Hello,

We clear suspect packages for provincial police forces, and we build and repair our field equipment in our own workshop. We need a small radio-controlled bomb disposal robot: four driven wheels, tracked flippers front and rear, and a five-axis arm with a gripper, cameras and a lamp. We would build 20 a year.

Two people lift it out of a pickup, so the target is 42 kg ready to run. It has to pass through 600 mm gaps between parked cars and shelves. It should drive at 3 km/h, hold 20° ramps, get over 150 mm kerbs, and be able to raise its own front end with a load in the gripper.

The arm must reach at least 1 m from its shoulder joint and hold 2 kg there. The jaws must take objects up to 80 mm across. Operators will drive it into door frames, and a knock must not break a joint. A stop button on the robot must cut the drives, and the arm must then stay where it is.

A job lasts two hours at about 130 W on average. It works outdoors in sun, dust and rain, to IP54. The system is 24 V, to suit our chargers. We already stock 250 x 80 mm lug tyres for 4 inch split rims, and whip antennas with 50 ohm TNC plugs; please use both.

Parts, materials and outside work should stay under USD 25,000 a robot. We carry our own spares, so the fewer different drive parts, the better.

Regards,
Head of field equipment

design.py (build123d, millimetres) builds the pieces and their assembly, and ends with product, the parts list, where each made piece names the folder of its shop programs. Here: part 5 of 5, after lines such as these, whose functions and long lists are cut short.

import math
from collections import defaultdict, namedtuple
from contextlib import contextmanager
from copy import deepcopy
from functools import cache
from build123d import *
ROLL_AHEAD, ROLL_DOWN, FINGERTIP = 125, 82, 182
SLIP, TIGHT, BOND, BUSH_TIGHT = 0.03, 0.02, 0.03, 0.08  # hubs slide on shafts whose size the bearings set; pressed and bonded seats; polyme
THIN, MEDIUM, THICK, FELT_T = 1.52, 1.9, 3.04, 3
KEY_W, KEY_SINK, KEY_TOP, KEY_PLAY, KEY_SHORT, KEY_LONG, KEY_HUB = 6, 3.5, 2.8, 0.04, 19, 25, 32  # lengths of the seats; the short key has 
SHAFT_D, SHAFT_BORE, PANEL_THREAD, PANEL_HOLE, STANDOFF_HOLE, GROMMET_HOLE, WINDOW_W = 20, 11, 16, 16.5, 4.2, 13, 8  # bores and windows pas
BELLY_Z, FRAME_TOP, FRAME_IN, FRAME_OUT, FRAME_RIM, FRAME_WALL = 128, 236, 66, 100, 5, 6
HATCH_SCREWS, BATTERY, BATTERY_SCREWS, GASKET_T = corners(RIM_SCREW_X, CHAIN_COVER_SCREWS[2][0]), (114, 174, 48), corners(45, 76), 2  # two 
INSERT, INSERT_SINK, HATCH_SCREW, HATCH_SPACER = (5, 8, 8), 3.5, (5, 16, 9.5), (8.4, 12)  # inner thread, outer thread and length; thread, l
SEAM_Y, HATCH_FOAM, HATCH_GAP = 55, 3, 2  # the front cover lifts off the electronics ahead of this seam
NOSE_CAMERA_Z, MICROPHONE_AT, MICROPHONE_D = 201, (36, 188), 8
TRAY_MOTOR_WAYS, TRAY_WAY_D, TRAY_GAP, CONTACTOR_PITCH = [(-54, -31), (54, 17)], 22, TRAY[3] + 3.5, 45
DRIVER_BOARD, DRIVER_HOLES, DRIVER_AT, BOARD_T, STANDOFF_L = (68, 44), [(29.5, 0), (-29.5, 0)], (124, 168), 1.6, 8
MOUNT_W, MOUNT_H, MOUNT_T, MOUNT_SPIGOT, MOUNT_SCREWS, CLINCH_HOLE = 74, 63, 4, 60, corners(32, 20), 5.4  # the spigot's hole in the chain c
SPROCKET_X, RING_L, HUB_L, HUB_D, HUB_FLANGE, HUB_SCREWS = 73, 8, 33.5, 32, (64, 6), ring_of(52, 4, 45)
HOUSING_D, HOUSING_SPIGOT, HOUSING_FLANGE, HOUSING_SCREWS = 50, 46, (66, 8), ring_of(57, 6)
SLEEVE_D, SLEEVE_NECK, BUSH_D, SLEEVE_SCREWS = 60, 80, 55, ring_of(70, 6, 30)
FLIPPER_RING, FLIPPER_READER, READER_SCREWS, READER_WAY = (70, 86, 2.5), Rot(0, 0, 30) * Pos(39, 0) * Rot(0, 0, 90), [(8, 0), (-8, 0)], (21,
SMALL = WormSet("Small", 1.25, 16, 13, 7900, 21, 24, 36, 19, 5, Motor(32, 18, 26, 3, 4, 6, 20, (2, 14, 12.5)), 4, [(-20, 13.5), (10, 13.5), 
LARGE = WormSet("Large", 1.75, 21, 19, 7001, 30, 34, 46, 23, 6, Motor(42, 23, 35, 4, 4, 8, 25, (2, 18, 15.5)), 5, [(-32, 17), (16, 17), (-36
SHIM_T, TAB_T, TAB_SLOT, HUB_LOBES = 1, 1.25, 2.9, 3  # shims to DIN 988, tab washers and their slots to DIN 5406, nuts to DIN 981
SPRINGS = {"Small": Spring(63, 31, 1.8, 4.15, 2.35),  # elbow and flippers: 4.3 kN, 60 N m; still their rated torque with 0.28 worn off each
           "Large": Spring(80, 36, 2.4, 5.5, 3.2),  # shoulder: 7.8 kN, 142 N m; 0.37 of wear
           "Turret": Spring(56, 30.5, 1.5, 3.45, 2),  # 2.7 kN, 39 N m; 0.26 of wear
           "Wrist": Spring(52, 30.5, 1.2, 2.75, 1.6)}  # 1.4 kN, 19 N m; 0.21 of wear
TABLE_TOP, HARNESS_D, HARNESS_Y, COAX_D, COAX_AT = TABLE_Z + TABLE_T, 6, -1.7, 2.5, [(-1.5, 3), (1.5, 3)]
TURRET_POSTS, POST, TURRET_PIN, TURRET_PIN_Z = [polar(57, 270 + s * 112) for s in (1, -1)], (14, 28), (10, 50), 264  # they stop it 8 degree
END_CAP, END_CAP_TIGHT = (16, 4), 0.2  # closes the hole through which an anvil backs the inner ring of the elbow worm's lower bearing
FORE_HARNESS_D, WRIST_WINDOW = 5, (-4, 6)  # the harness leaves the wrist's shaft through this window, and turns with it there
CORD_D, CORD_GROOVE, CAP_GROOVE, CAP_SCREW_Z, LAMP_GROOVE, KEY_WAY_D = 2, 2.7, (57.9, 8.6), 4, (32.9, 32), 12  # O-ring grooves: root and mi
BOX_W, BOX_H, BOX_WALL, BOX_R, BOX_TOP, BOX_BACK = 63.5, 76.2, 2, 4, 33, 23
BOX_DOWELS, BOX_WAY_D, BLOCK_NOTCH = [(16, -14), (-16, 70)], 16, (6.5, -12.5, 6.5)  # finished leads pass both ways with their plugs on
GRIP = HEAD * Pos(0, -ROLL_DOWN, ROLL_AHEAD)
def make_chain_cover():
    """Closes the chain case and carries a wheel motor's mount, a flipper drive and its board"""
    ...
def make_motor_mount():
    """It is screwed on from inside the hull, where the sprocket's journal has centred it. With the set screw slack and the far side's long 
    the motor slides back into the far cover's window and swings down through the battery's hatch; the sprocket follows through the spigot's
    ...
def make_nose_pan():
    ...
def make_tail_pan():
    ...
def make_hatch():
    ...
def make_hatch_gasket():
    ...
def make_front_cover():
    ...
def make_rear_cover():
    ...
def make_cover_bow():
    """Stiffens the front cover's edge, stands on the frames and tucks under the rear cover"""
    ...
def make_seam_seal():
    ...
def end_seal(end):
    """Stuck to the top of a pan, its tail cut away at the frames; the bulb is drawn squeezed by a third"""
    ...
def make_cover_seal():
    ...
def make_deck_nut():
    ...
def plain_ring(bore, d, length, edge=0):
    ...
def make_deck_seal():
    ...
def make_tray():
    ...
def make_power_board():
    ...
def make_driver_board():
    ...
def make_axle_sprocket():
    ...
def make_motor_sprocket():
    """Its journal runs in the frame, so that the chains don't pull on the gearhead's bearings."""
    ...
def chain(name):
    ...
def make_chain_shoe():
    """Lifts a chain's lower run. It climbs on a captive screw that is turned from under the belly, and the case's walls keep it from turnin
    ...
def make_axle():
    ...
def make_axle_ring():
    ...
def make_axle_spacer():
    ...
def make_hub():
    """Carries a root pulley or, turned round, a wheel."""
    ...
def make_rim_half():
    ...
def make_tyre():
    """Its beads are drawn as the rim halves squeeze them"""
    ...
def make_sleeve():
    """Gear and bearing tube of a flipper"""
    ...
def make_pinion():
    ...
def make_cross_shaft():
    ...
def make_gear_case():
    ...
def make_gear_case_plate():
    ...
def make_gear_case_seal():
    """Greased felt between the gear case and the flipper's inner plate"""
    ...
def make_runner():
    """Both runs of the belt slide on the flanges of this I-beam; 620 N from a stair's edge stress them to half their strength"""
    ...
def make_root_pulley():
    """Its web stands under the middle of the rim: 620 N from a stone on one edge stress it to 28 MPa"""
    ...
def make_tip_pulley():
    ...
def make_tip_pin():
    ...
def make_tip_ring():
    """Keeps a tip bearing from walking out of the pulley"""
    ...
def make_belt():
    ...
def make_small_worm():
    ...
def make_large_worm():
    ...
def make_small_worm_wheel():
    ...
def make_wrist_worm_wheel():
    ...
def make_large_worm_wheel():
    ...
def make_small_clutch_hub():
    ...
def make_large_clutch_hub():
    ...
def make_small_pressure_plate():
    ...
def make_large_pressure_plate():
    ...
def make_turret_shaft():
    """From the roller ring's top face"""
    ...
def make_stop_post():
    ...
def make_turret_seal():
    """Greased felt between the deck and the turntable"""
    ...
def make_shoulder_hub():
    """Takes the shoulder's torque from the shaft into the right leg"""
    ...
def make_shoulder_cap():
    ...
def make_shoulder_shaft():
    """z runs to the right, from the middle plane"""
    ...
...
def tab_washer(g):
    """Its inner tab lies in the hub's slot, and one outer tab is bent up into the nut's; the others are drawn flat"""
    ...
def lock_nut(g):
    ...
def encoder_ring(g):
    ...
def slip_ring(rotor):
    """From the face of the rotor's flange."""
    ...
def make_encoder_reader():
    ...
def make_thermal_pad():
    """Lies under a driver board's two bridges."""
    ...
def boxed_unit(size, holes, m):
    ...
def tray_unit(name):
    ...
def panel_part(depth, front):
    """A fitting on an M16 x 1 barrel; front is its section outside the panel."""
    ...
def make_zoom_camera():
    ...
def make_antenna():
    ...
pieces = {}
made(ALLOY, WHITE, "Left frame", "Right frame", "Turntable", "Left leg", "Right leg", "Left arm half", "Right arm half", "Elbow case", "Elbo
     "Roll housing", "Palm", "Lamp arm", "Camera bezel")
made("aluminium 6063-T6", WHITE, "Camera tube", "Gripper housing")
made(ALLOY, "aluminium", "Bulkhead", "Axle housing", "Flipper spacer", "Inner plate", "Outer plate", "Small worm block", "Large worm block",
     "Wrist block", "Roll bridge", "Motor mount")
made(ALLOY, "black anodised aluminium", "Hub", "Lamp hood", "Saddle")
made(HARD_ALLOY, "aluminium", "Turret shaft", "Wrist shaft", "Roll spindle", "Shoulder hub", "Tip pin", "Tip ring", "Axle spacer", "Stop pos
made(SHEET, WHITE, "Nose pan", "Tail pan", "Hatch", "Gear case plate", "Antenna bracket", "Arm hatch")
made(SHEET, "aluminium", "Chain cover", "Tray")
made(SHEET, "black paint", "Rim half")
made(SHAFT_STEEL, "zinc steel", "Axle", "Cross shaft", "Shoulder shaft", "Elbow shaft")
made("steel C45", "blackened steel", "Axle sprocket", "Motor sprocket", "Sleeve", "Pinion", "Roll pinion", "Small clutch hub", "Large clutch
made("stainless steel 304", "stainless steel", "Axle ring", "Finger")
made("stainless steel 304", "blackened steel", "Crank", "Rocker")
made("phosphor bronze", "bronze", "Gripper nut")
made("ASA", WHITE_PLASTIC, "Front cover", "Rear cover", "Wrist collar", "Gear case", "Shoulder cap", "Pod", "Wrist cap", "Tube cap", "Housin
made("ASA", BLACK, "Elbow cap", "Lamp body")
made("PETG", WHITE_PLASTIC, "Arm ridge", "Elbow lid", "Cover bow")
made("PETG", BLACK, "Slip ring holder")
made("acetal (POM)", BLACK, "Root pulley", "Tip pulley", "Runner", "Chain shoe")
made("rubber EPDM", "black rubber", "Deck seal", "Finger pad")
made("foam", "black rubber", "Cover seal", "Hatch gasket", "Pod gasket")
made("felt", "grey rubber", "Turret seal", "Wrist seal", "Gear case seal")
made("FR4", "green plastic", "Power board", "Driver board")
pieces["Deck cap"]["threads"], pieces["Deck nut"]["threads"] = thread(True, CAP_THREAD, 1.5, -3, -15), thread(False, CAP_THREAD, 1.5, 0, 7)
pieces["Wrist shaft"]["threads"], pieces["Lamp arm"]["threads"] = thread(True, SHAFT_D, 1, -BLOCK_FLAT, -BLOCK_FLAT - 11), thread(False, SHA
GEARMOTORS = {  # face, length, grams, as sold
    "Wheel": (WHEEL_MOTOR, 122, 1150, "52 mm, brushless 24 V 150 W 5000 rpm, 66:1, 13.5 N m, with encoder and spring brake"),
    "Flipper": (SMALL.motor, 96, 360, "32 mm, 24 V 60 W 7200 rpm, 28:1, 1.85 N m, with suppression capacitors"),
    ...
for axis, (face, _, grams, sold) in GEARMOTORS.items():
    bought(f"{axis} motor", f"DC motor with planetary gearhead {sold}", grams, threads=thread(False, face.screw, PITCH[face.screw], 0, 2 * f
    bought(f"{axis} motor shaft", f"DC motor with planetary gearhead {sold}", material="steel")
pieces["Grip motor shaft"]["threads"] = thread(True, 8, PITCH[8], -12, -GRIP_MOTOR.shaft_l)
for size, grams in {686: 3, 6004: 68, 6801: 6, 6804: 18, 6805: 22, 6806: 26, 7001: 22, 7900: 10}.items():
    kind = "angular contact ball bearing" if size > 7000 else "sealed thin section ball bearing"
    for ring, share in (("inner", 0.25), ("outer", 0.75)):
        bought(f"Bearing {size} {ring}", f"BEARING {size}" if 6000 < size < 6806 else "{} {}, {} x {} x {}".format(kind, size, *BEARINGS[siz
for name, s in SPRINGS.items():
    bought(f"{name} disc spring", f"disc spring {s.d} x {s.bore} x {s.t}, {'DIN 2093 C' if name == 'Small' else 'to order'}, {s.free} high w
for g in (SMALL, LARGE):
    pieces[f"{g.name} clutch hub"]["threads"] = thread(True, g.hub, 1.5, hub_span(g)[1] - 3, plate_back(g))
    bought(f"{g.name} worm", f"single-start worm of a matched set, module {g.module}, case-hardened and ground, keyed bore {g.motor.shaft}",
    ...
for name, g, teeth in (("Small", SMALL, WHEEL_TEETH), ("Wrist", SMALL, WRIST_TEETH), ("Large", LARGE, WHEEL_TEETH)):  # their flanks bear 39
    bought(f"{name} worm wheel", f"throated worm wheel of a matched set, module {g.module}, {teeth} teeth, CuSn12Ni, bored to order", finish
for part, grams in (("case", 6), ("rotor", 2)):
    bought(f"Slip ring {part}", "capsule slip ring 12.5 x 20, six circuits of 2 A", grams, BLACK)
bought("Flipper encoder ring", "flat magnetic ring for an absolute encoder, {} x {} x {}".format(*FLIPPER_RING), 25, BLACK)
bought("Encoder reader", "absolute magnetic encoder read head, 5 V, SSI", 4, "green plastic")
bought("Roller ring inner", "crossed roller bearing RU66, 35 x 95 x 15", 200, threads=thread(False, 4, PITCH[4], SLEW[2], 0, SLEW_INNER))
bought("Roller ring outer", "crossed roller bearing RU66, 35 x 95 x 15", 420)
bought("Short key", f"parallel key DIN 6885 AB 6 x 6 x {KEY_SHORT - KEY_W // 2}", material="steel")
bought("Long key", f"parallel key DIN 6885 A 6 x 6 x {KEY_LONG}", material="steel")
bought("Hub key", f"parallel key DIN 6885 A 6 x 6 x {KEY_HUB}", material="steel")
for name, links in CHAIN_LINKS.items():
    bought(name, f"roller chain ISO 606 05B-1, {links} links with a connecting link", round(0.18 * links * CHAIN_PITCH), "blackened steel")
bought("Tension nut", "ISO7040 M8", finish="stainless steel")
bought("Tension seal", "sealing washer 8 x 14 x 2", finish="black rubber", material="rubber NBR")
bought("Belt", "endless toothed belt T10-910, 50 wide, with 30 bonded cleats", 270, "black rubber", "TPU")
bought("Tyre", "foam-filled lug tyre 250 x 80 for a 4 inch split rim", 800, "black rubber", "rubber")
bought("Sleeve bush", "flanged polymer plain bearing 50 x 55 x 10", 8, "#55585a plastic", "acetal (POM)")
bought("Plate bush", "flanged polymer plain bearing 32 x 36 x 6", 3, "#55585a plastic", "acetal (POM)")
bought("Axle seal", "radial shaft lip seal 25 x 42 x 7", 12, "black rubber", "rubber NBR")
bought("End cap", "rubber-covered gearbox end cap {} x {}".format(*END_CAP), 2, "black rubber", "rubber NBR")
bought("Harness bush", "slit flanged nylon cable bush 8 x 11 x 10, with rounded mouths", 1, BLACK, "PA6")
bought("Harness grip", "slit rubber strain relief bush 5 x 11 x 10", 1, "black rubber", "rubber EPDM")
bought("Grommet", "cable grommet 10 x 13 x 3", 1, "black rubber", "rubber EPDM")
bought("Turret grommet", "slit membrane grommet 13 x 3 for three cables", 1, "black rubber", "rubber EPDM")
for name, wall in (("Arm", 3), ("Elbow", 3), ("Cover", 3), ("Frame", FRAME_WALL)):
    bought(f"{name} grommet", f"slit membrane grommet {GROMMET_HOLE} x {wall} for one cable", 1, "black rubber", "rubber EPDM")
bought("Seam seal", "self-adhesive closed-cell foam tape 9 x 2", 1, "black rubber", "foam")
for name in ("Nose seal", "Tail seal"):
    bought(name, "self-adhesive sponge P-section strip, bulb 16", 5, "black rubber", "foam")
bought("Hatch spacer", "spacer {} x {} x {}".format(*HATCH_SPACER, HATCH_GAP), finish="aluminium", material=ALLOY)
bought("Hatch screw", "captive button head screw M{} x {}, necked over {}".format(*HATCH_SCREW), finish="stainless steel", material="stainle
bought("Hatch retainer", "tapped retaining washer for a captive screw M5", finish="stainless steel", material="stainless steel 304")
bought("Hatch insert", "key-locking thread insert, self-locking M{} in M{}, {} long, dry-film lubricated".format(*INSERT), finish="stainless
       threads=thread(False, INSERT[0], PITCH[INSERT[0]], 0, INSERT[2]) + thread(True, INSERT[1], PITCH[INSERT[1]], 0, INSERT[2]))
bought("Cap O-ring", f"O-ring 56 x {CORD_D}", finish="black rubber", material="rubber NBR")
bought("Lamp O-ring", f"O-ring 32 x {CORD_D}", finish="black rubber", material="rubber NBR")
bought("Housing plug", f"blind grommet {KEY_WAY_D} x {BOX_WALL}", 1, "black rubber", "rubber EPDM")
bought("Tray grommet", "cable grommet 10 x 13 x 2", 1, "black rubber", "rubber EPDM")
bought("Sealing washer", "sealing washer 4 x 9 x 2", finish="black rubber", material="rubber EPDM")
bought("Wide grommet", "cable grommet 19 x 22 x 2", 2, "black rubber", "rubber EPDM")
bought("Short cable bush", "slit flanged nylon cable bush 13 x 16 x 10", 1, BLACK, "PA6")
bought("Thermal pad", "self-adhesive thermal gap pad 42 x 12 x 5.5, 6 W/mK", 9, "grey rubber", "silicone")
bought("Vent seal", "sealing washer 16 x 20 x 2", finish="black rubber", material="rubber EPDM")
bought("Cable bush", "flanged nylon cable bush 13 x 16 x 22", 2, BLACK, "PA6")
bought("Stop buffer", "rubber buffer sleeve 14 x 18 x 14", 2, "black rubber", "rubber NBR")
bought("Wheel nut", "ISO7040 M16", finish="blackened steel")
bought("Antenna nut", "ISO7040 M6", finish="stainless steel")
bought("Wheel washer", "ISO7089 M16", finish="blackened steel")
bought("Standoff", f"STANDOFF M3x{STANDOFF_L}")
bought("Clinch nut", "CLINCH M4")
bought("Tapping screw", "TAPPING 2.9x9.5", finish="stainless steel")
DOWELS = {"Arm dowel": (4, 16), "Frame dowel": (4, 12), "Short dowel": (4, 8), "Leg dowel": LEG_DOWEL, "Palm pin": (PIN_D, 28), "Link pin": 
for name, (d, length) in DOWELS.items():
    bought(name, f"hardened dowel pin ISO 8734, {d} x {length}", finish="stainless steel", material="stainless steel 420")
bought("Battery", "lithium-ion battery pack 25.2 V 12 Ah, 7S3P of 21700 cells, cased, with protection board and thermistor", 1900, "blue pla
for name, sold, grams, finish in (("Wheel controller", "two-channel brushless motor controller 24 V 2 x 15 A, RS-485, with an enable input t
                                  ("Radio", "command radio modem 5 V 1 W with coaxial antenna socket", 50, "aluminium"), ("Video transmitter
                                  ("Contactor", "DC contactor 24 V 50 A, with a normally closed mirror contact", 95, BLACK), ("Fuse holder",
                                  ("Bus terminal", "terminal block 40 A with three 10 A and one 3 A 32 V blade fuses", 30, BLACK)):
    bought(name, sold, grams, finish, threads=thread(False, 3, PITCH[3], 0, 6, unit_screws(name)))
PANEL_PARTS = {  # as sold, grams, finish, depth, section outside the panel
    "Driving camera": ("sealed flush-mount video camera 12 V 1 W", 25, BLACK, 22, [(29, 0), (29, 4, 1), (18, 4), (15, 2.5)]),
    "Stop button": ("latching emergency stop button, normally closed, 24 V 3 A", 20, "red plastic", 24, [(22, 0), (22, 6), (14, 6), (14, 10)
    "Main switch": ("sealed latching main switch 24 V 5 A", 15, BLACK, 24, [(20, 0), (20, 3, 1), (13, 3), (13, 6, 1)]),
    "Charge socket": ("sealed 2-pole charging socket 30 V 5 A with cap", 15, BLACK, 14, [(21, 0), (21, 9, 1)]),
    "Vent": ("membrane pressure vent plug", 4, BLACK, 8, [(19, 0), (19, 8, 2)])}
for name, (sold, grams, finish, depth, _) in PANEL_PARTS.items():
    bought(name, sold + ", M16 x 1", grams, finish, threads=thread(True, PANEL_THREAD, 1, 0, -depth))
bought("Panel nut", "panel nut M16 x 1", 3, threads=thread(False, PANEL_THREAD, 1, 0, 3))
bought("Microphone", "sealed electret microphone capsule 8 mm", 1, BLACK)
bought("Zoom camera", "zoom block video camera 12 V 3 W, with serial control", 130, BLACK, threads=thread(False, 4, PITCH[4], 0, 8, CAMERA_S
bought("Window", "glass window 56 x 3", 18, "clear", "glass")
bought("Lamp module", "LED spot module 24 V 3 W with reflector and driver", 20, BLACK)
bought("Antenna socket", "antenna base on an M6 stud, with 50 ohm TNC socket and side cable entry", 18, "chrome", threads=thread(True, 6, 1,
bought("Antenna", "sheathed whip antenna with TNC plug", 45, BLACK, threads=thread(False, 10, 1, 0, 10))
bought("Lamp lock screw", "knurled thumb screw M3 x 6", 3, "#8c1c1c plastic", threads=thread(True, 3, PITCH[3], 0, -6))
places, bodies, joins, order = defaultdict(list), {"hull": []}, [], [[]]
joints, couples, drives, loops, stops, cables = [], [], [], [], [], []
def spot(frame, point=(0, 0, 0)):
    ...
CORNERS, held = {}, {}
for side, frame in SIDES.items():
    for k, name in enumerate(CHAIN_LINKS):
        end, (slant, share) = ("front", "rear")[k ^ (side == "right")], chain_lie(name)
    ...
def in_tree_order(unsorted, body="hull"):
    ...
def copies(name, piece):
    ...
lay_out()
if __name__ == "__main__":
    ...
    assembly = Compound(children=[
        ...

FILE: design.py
        *copies("Deck nut", make_deck_nut()),  # Deck nut
        *copies("Wrist block", make_wrist_block()),  # Wrist block
        *copies("Roll bridge", make_roll_bridge()),  # Roll bridge
        *copies("Motor mount", make_motor_mount()),  # Motor mount
        *copies("Hub", make_hub()),  # Hub
        *copies("Lamp hood", make_lamp_hood()),  # Lamp hood
        *copies("Sleeve", make_sleeve()),  # Sleeve
        *copies("Cross shaft", make_cross_shaft()),  # Cross shaft
        *copies("Turret shaft", make_turret_shaft()),  # Turret shaft
        *copies("Wrist shaft", make_wrist_shaft()),  # Wrist shaft
        *copies("Roll spindle", make_roll_spindle()),  # Roll spindle
        *copies("Shoulder hub", make_shoulder_hub()),  # Shoulder hub
        *copies("Tip pin", make_tip_pin()),  # Tip pin
        *copies("Tip ring", make_tip_ring()),  # Tip ring
        *copies("Axle spacer", make_axle_spacer()),  # Axle spacer
        *copies("Stop post", make_stop_post()),  # Stop post
        *copies("Wrist stop", make_wrist_stop()),  # Wrist stop
        *copies("Nose pan", make_nose_pan()),  # Nose pan
        *copies("Tail pan", make_tail_pan()),  # Tail pan
        *copies("Hatch", make_hatch()),  # Hatch
        *copies("Gear case plate", make_gear_case_plate()),  # Gear case plate
        *copies("Antenna bracket", make_antenna_bracket()),  # Antenna bracket
        *copies("Arm hatch", make_arm_hatch()),  # Arm hatch

        *copies("Chain cover", make_chain_cover()),  # Chain cover
        *copies("Tray", make_tray()),  # Tray
        *copies("Rim half", make_rim_half()),  # Rim half
        *copies("Axle", make_axle()),  # Axle
        *copies("Shoulder shaft", make_shoulder_shaft()),  # Shoulder shaft
        *copies("Elbow shaft", make_elbow_shaft()),  # Elbow shaft
        *copies("Small worm", make_small_worm()),  # Small worm
        *copies("Large worm", make_large_worm()),  # Large worm
        *copies("Axle sprocket", make_axle_sprocket()),  # Axle sprocket
        *copies("Motor sprocket", make_motor_sprocket()),  # Motor sprocket
        *copies("Pinion", make_pinion()),  # Pinion
        *copies("Roll pinion", make_roll_pinion()),  # Roll pinion
        *copies("Small clutch hub", make_small_clutch_hub()),  # Small clutch hub
        *copies("Large clutch hub", make_large_clutch_hub()),  # Large clutch hub
        *copies("Small pressure plate", make_small_pressure_plate()),  # Small pressure plate
        *copies("Large pressure plate", make_large_pressure_plate()),  # Large pressure plate
        *copies("Axle ring", make_axle_ring()),  # Axle ring
        *copies("Finger", make_finger()),  # Finger
        *copies("Crank", make_crank()),  # Crank
        *copies("Rocker", make_rocker()),  # Rocker
        *copies("Small worm wheel", make_small_worm_wheel()),  # Small worm wheel
        *copies("Wrist worm wheel", make_wrist_worm_wheel()),  # Wrist worm wheel
        *copies("Large worm wheel", make_large_worm_wheel()),  # Large worm wheel
        *copies("Gripper nut", make_gripper_nut()),  # Gripper nut
        *copies("Front cover", make_front_cover()),  # Front cover
        *copies("Rear cover", make_rear_cover()),  # Rear cover
        *copies("Wrist collar", make_wrist_collar()),  # Wrist collar
        *copies("Gear case", make_gear_case()),  # Gear case
        *copies("Shoulder cap", make_shoulder_cap()),  # Shoulder cap
        *copies("Pod", make_pod()),  # Pod
        *copies("Elbow cap", make_elbow_cap()),  # Elbow cap
        *copies("Wrist cap", make_wrist_cap()),  # Wrist cap
        *copies("Tube cap", make_tube_cap()),  # Tube cap
        *copies("Housing cap", make_housing_cap()),  # Housing cap
        *copies("Saddle", make_saddle()),  # Saddle
        *copies("Lamp body", make_lamp_body()),  # Lamp body
        *copies("Arm ridge", make_arm_ridge()),  # Arm ridge
        *copies("Elbow lid", make_elbow_lid()),  # Elbow lid
        *copies("Cover bow", make_cover_bow()),  # Cover bow
        *copies("Runner", make_runner()),  # Runner
        *copies("Slip ring holder", make_slip_ring_holder()),  # Slip ring holder
        *copies("Chain shoe", make_chain_shoe()),  # Chain shoe
        *copies("Root pulley", make_root_pulley()),  # Root pulley
        *copies("Tip pulley", make_tip_pulley()),  # Tip pulley
        *copies("Deck seal", make_deck_seal()),  # Deck seal
        *copies("Finger pad", make_finger_pad()),  # Finger pad
        *copies("Cover seal", make_cover_seal()),  # Cover seal
        *copies("Hatch gasket", make_hatch_gasket()),  # Hatch gasket
        *copies("Turret seal", make_turret_seal()),  # Turret seal
        *copies("Wrist seal", make_wrist_seal()),  # Wrist seal
        *copies("Gear case seal", make_gear_case_seal()),  # Gear case seal
        *copies("Pod gasket", make_pod_gasket()),  # Pod gasket
        *copies("Power board", make_power_board()),  # Power board
        *copies("Driver board", make_driver_board()),  # Driver board
        *copies("Wheel motor", gearmotor(*GEARMOTORS["Wheel"][:2])),  # Wheel motor
        *copies("Wheel motor shaft", motor_output(GEARMOTORS["Wheel"][0])),  # Wheel motor shaft
        *copies("Flipper motor", gearmotor(*GEARMOTORS["Flipper"][:2])),  # Flipper motor
        *copies("Flipper motor shaft", motor_output(GEARMOTORS["Flipper"][0])),  # Flipper motor shaft
        *copies("Turret motor", gearmotor(*GEARMOTORS["Turret"][:2])),  # Turret motor
        *copies("Turret motor shaft", motor_output(GEARMOTORS["Turret"][0])),  # Turret motor shaft
        *copies("Shoulder motor", gearmotor(*GEARMOTORS["Shoulder"][:2])),  # Shoulder motor
        *copies("Shoulder motor shaft", motor_output(GEARMOTORS["Shoulder"][0])),  # Shoulder motor shaft
        *copies("Elbow motor", gearmotor(*GEARMOTORS["Elbow"][:2])),  # Elbow motor
        *copies("Elbow motor shaft", motor_output(GEARMOTORS["Elbow"][0])),  # Elbow motor shaft
        *copies("Wrist motor", gearmotor(*GEARMOTORS["Wrist"][:2])),  # Wrist motor
        *copies("Wrist motor shaft", motor_output(GEARMOTORS["Wrist"][0])),  # Wrist motor shaft
        *copies("Roll motor", gearmotor(*GEARMOTORS["Roll"][:2])),  # Roll motor
        *copies("Roll motor shaft", motor_output(GEARMOTORS["Roll"][0])),  # Roll motor shaft
        *copies("Grip motor", gearmotor(*GEARMOTORS["Grip"][:2])),  # Grip motor
        *copies("Grip motor shaft", motor_output(GEARMOTORS["Grip"][0])),  # Grip motor shaft
        *copies("Bearing 686 inner", bearing_ring(686, True)),  # Bearing 686 inner
        *copies("Bearing 686 outer", bearing_ring(686, False)),  # Bearing 686 outer
        *copies("Bearing 6004 inner", bearing_ring(6004, True)),  # Bearing 6004 inner
        *copies("Bearing 6004 outer", bearing_ring(6004, False)),  # Bearing 6004 outer
        *copies("Bearing 6801 inner", bearing_ring(6801, True)),  # Bearing 6801 inner
        *copies("Bearing 6801 outer", bearing_ring(6801, False)),  # Bearing 6801 outer
        *copies("Bearing 6804 inner", bearing_ring(6804, True)),  # Bearing 6804 inner
        *copies("Bearing 6804 outer", bearing_ring(6804, False)),  # Bearing 6804 outer
        *copies("Bearing 6805 inner", bearing_ring(6805, True)),  # Bearing 6805 inner
        *copies("Bearing 6805 outer", bearing_ring(6805, False)),  # Bearing 6805 outer
        *copies("Bearing 6806 inner", bearing_ring(6806, True)),  # Bearing 6806 inner
        *copies("Bearing 6806 outer", bearing_ring(6806, False)),  # Bearing 6806 outer
        *copies("Bearing 7001 inner", bearing_ring(7001, True)),  # Bearing 7001 inner
        *copies("Bearing 7001 outer", bearing_ring(7001, False)),  # Bearing 7001 outer
        *copies("Bearing 7900 inner", bearing_ring(7900, True)),  # Bearing 7900 inner
        *copies("Bearing 7900 outer", bearing_ring(7900, False)),  # Bearing 7900 outer
        *copies("Small disc spring", disc_spring(SPRINGS["Small"])),  # Small disc spring
        *copies("Turret disc spring", disc_spring(SPRINGS["Turret"])),  # Turret disc spring
        *copies("Wrist disc spring", disc_spring(SPRINGS["Wrist"])),  # Wrist disc spring
        *copies("Small clutch shim", plain_ring(SMALL.hub + 0.1, SMALL.shim, SHIM_T)),  # Small clutch shim
        *copies("Small tab washer", tab_washer(SMALL)),  # Small tab washer
        *copies("Small clutch nut", lock_nut(SMALL)),  # Small clutch nut
        *copies("Small encoder ring", encoder_ring(SMALL)),  # Small encoder ring
        *copies("Circlip 20", circlip(20)),  # Circlip 20
        *copies("Large disc spring", disc_spring(SPRINGS["Large"])),  # Large disc spring
        *copies("Large clutch shim", plain_ring(LARGE.hub + 0.1, LARGE.shim, SHIM_T)),  # Large clutch shim
        *copies("Large tab washer", tab_washer(LARGE)),  # Large tab washer
        *copies("Large clutch nut", lock_nut(LARGE)),  # Large clutch nut
        *copies("Large encoder ring", encoder_ring(LARGE)),  # Large encoder ring
        *copies("Circlip 25", circlip(25)),  # Circlip 25
        *copies("Flipper encoder ring", plain_ring(*FLIPPER_RING)),  # Flipper encoder ring
        *copies("Encoder reader", make_encoder_reader()),  # Encoder reader
        *copies("Slip ring case", slip_ring(False)),  # Slip ring case
        *copies("Slip ring rotor", slip_ring(True)),  # Slip ring rotor
        *copies("Roller ring inner", slew_ring(True)),  # Roller ring inner
        *copies("Roller ring outer", slew_ring(False)),  # Roller ring outer
        *copies("Short key", parallel_key(KEY_SHORT)),  # Short key
        *copies("Long key", parallel_key(KEY_LONG)),  # Long key
        *copies("Hub key", parallel_key(KEY_HUB)),  # Hub key
        *copies("Short chain", chain("Short chain")),  # Short chain
        *copies("Long chain", chain("Long chain")),  # Long chain
        *copies("Tension nut", hexagon_nut(8, 13, 6.8, 2.4)),  # Tension nut
        *copies("Tension seal", plain_ring(8, 14, GASKET_T)),  # Tension seal
        *copies("Belt", make_belt()),  # Belt
        *copies("Tyre", make_tyre()),  # Tyre
        *copies("Sleeve bush", flanged_bush(HOUSING_D, BUSH_D, 63, 10)),  # Sleeve bush
        *copies("Plate bush", flanged_bush(HUB_D, HUB_D + 4, 40, 6)),  # Plate bush
        *copies("Axle seal", turned([(25, 3), (28, 3), (28, 5), (39, 5), (39, 0), (42.2, 0), (42.2, 7), (25, 7)])),  # Axle seal
        *copies("End cap", end_cap(*END_CAP)),  # End cap
        *copies("Harness bush", flanged_bush(8, SHAFT_BORE, 15, 10)),  # Harness bush
        *copies("Harness grip", flanged_bush(FORE_HARNESS_D, SHAFT_BORE, 15, 10)),  # Harness grip
        *copies("Grommet", grommet(3)),  # Grommet
        *copies("Turret grommet", cable_seal(3, (HARNESS_D, [(0, HARNESS_Y)]), (COAX_D, COAX_AT))),  # Turret grommet
        *copies("Arm grommet", cable_seal(3, (HARNESS_D, [(0, 0)]))),  # Arm grommet
        *copies("Elbow grommet", cable_seal(3, (FORE_HARNESS_D, [(0, 0)]))),  # Elbow grommet
        *copies("Frame grommet", cable_seal(FRAME_WALL, (2, [(0, 0)]))),  # Frame grommet
        *copies("Cover grommet", cable_seal(THICK, (2, [(0, 0)]))),  # Cover grommet
        *copies("Seam seal", make_seam_seal()),  # Seam seal
        *copies("Nose seal", end_seal("nose")),  # Nose seal
        *copies("Tail seal", end_seal("tail")),  # Tail seal
        *copies("Hatch spacer", plain_ring(*HATCH_SPACER, HATCH_GAP)),  # Hatch spacer
        *copies("Hatch screw", captive_screw(*HATCH_SCREW)),  # Hatch screw
        *copies("Hatch retainer", plain_ring(HATCH_SCREW[0], 8, 1)),  # Hatch retainer
        *copies("Hatch insert", plain_ring(*INSERT)),  # Hatch insert
        *copies("Cap O-ring", o_ring(CAP_GROOVE[0])),  # Cap O-ring
        *copies("Lamp O-ring", o_ring(LAMP_GROOVE[0])),  # Lamp O-ring
        *copies("Housing plug", turned([(0, -3.5), (KEY_WAY_D + 1.6, -3.5, 1), (KEY_WAY_D + 1.6, -BOX_WALL), (KEY_WAY_D, -BOX_WALL), (KEY_WAY_D, 0), (17, 0), (17, 1.5, 1), (0, 1.5)])),  # Housing plug
        *copies("Tray grommet", grommet(MEDIUM)),  # Tray grommet
        *copies("Sealing washer", plain_ring(4, 9, GASKET_T)),  # Sealing washer
        *copies("Wide grommet", grommet(MEDIUM, TRAY_WAY_D)),  # Wide grommet
        *copies("Short cable bush", flanged_bush(13, BOX_WAY_D, 19, 10)),  # Short cable bush
        *copies("Thermal pad", make_thermal_pad()),  # Thermal pad
        *copies("Vent seal", plain_ring(PANEL_THREAD, 20, GASKET_T)),  # Vent seal
        *copies("Cable bush", flanged_bush(13, 16, 19, 22)),  # Cable bush
        *copies("Stop buffer", plain_ring(POST[0] + BOND, 18, 14)),  # Stop buffer
        *copies("Wheel nut", hexagon_nut(16, 24, 14.8, 4.8)),  # Wheel nut
        *copies("Antenna nut", hexagon_nut(6, 10, 5.2, 1.8)),  # Antenna nut
        *copies("Wheel washer", plain_ring(17, 30, 3)),  # Wheel washer
        *copies("Standoff", plain_ring(3, 4.2, STANDOFF_L)),  # Standoff
        *copies("Clinch nut", turned([(4, -0.9), (CLINCH_HOLE, -0.9), (CLINCH_HOLE, 0), (7.9, 0), (7.9, 2), (4, 2)])),  # Clinch nut
        *copies("Tapping screw", turned([(0, -9.5), (0.6, -9.5), (2.9, -7.2), (2.9, 0), (5.5, 0), (5.5, 1.4), (3.6, 2.4), (0, 2.4)])),  # Tapping screw
        *copies("Arm dowel", plain_ring(0, *DOWELS["Arm dowel"], 0.3)),  # Arm dowel
        *copies("Frame dowel", plain_ring(0, *DOWELS["Frame dowel"], 0.3)),  # Frame dowel
        *copies("Short dowel", plain_ring(0, *DOWELS["Short dowel"], 0.3)),  # Short dowel
        *copies("Leg dowel", plain_ring(0, *DOWELS["Leg dowel"], 0.5)),  # Leg dowel
        *copies("Palm pin", plain_ring(0, *DOWELS["Palm pin"], 0.3)),  # Palm pin
        *copies("Link pin", plain_ring(0, *DOWELS["Link pin"], 0.3)),  # Link pin
        *copies("Turret stop pin", plain_ring(0, *DOWELS["Turret stop pin"], 0.3)),  # Turret stop pin
        *copies("Wrist stop pin", plain_ring(0, *DOWELS["Wrist stop pin"], 0.3)),  # Wrist stop pin
        *copies("Battery", boxed_unit(BATTERY, BATTERY_SCREWS, 4)),  # Battery
        *copies("Wheel controller", tray_unit("Wheel controller")),  # Wheel controller
        *copies("Computer", tray_unit("Computer")),  # Computer
        *copies("Radio", tray_unit("Radio")),  # Radio
        *copies("Video transmitter", tray_unit("Video transmitter")),  # Video transmitter
        *copies("Contactor", tray_unit("Contactor")),  # Contactor
        *copies("Fuse holder", tray_unit("Fuse holder")),  # Fuse holder
        *copies("Bus terminal", tray_unit("Bus terminal")),  # Bus terminal
        *copies("Driving camera", panel_part(*PANEL_PARTS["Driving camera"][3:])),  # Driving camera
        *copies("Stop button", panel_part(*PANEL_PARTS["Stop button"][3:])),  # Stop button
        *copies("Main switch", panel_part(*PANEL_PARTS["Main switch"][3:])),  # Main switch
        *copies("Charge socket", panel_part(*PANEL_PARTS["Charge socket"][3:])),  # Charge socket
        *copies("Vent", panel_part(*PANEL_PARTS["Vent"][3:])),  # Vent
        *copies("Panel nut", hexagon_nut(PANEL_THREAD, 19, 3)),  # Panel nut
        *copies("Microphone", turned([(0, -6), (MICROPHONE_D, -6), (MICROPHONE_D, 0), (11, 0), (11, 1.5, 0.5), (0, 1.5)])),  # Microphone
        *copies("Zoom camera", make_zoom_camera()),  # Zoom camera
        *copies("Window", plain_ring(0, 56, 3, 0.3)),  # Window
        *copies("Lamp module", turned([(0, 0), (39.6, 0), (39.6, 12), (50, 27), (47, 27), (12, 8), (0, 10)])),  # Lamp module
        *copies("Antenna socket", turned([(0, -11.5), (6, -11.5), (6, 0), (17, 0), (17, 14, 1), (10, 14), (10, 23), (0, 23)])),  # Antenna socket
        *copies("Antenna", make_antenna()),  # Antenna
        *copies("Lamp lock screw", turned([(0, -6), (3, -6), (3, 0), (8, 0), (8, 3), (18, 3, 1), (18, 10, 1), (0, 10)])),  # Lamp lock screw
        *copies("Button screw M3x4, nylon patch", screw("Button", 3, 4)),  # Button screw M3x4, nylon patch
        *copies("Button screw M4x10, nylon patch", screw("Button", 4, 10)),  # Button screw M4x10, nylon patch
        *copies("Button screw M4x12, nylon patch", screw("Button", 4, 12)),  # Button screw M4x12, nylon patch
        *copies("Button screw M4x6, nylon patch", screw("Button", 4, 6)),  # Button screw M4x6, nylon patch
        *copies("Button screw M4x8, nylon patch", screw("Button", 4, 8)),  # Button screw M4x8, nylon patch
        *copies("Button screw M5x10, nylon patch", screw("Button", 5, 10)),  # Button screw M5x10, nylon patch
        *copies("Button screw M5x16, nylon patch", screw("Button", 5, 16)),  # Button screw M5x16, nylon patch
        *copies("Button screw M6x12, nylon patch", screw("Button", 6, 12)),  # Button screw M6x12, nylon patch
        *copies("Button screw M6x16, nylon patch", screw("Button", 6, 16)),  # Button screw M6x16, nylon patch
        *copies("Button screw M6x20, nylon patch", screw("Button", 6, 20)),  # Button screw M6x20, nylon patch
        *copies("Button screw M8x55, nylon patch", screw("Button", 8, 55)),  # Button screw M8x55, nylon patch
        *copies("Cap screw M3x10, nylon patch", screw("Cap", 3, 10)),  # Cap screw M3x10, nylon patch
        *copies("Cap screw M3x30, nylon patch", screw("Cap", 3, 30)),  # Cap screw M3x30, nylon patch
        *copies("Cap screw M3x6, nylon patch", screw("Cap", 3, 6)),  # Cap screw M3x6, nylon patch
        *copies("Cap screw M4x12, nylon patch", screw("Cap", 4, 12)),  # Cap screw M4x12, nylon patch
        *copies("Cap screw M4x16, nylon patch", screw("Cap", 4, 16)),  # Cap screw M4x16, nylon patch
        *copies("Cap screw M4x20, nylon patch", screw("Cap", 4, 20)),  # Cap screw M4x20, nylon patch
        *copies("Cap screw M4x40, nylon patch", screw("Cap", 4, 40)),  # Cap screw M4x40, nylon patch
        *copies("Cap screw M4x50, nylon patch", screw("Cap", 4, 50)),  # Cap screw M4x50, nylon patch
        *copies("Cap screw M5x12, nylon patch", screw("Cap", 5, 12)),  # Cap screw M5x12, nylon patch
        *copies("Cap screw M5x14, nylon patch", screw("Cap", 5, 14)),  # Cap screw M5x14, nylon patch
        *copies("Cap screw M5x16, nylon patch", screw("Cap", 5, 16)),  # Cap screw M5x16, nylon patch
        *copies("Cap screw M6x35, nylon patch", screw("Cap", 6, 35)),  # Cap screw M6x35, nylon patch
        *copies("Countersunk screw M3x10, nylon patch", screw("Countersunk", 3, 10)),  # Countersunk screw M3x10, nylon patch
        *copies("Countersunk screw M3x12, nylon patch", screw("Countersunk", 3, 12)),  # Countersunk screw M3x12, nylon patch
        *copies("Countersunk screw M3x20, nylon patch", screw("Countersunk", 3, 20)),  # Countersunk screw M3x20, nylon patch
        *copies("Countersunk screw M3x30, nylon patch", screw("Countersunk", 3, 30)),  # Countersunk screw M3x30, nylon patch
        *copies("Countersunk screw M3x8, nylon patch", screw("Countersunk", 3, 8)),  # Countersunk screw M3x8, nylon patch
        *copies("Countersunk screw M4x10, nylon patch", screw("Countersunk", 4, 10)),  # Countersunk screw M4x10, nylon patch
        *copies("Countersunk screw M4x12, nylon patch", screw("Countersunk", 4, 12)),  # Countersunk screw M4x12, nylon patch
        *copies("Countersunk screw M4x14, nylon patch", screw("Countersunk", 4, 14)),  # Countersunk screw M4x14, nylon patch
        *copies("Countersunk screw M5x12, nylon patch", screw("Countersunk", 5, 12)),  # Countersunk screw M5x12, nylon patch
        *copies("Countersunk screw M5x16, nylon patch", screw("Countersunk", 5, 16)),  # Countersunk screw M5x16, nylon patch
        *copies("Countersunk screw M5x20, nylon patch", screw("Countersunk", 5, 20)),  # Countersunk screw M5x20, nylon patch
        *copies("Set screw M3x4, nylon patch", screw("Set", 3, 4)),  # Set screw M3x4, nylon patch
        *copies("Set screw M4x5, nylon patch", screw("Set", 4, 5)),  # Set screw M4x5, nylon patch
        *copies("Set screw M4x8, nylon patch", screw("Set", 4, 8)),  # Set screw M4x8, nylon patch
        *copies("Set screw M6x6, nylon patch", screw("Set", 6, 6)),  # Set screw M6x6, nylon patch
    ])
    product = {
        "name": "Wheeled bomb disposal robot with tracked flippers and arm",
        "yearly": 20,
        # Each range is that of its joint alone: the computer holds it from the encoders, and narrows it where the arm would meet the deck or a flipper
        # Chains and belts run, but are listed with the hull or flipper that carries them
        "pieces": pieces, "bodies": bodies, "joins": joins, "joints": in_tree_order(joints), "couples": couples, "loops": loops, "stops": stops, "drives": drives,
        "tools": [{"on": "Finger-1", "at": spot(GRIP, (LINK_END[0], 0, FINGERTIP - 15)), "payload_kg": 2}],
        "rolls": {"along": [0, -1, 0], "wheels": [[f"{name} wheel", f"Tyre-{k + 1}"] for k, name in enumerate(CORNERS)]},
        # Battery rail, 24 V 40 A, in 4 mm leads of 4 mm2: Battery, Fuse holder, and two Contactors in series. The holder's 7.5 A fuse feeds the Power board through the Main switch.
        # The Charge socket reaches the pack through the Power board's blocking diode and 5 A fuse, so its pins and its lead are dead until a charger (3 A) is plugged in.
        # Drive rail, 24 V 40 A, behind the Contactors, in 4 mm leads: Wheel controller (2 x 15 A; to each wheel motor 3 x 1.5 mm2, and a second cable for its encoder and brake) and Bus terminal.
        # The Bus terminal's three 10 A fuses feed board 1 (4.4 A with all its motors at their rating), board 2 (3.1 A) and, through 2 x 1 mm2, the arm's boards 3, 4 and 5 (7.9 A).
        # 12 V 2 A, from the Power board: Video transmitter, cameras, and the Driver boards' logic and encoders. 5 V 2 A, from the Power board: Computer, Radio.
        # The bus harness carries the drive rail in an XT30 plug, and 12 V, RS-485, video and the enable line in a GH plug beside it, whose short tail isn't drawn
        # Each Driver board has two bridges, two encoder plugs (SSI or quadrature), a switched 24 V output:
        #   1, left: rear flippers, turret.  2, right: front flippers.  3, upper arm: shoulder, its brake, pod camera.  4, forearm: elbow, its brake, wrist pitch.  5, head: wrist roll, grip (through the slip ring), zoom camera, lamp.
        # Each bridge chops at its own motor's peak current, 4.9 A at most. Seven read heads give absolute angles; the grip counts from its open stop.
        # Stop circuit: Main switch and Stop button lie in series with both coils. The stop also clears a latch that holds Contactor 1; releasing the button starts nothing, for only the console's reset sets the latch.
        # The heartbeat watchdog holds Contactor 2. It reads the button, the latch, both mirror contacts and the drive rail; it closes only if both contactors had opened, and after it has filled the rail through 10 ohm (2.9 A at most).
        # When either drops, so does the enable line: the bridges sleep, the brakes' coils are cut off from the rail so that they close at once, and standing commands are cleared. Video stays live.
        "cables": cables,
        "tolerances": {"together": [["Left leg", "Turntable"], ["Right leg", "Turntable"], ["Saddle", "Gripper housing"]]},
        "order": order[0],
        "show": [{"move": {"roll": 300, "left front flipper": 50, "right rear flipper": 50, "shoulder": 25, "elbow": -25}, "seconds": 1.5},
                 {"move": {"left front flipper": 0, "right rear flipper": 0, "shoulder": -10, "elbow": -22, "wrist pitch": -8, "grip screw": -1440}, "seconds": 1.5},
                 {"move": {"grip screw": 860}, "seconds": 0.7},
                 {"move": {"shoulder": 60, "elbow": -45, "wrist pitch": -15, "wrist roll": 90, "turret": 55}, "seconds": 2},
                 {"move": {"roll": 0, "turret": -40, "shoulder": 15, "elbow": -20, "wrist pitch": 0, "wrist roll": 0}, "seconds": 1.8}],
        # IP54 is for hull, gear cases, arm and head; the gripper's links and screw lie open, and are washed and greased.
        "spec": {"grams": 42000, "volts": 24, "watts": 130, "run_hours": 2, "ip": 54, "use": "vehicle, outdoor"},
    }
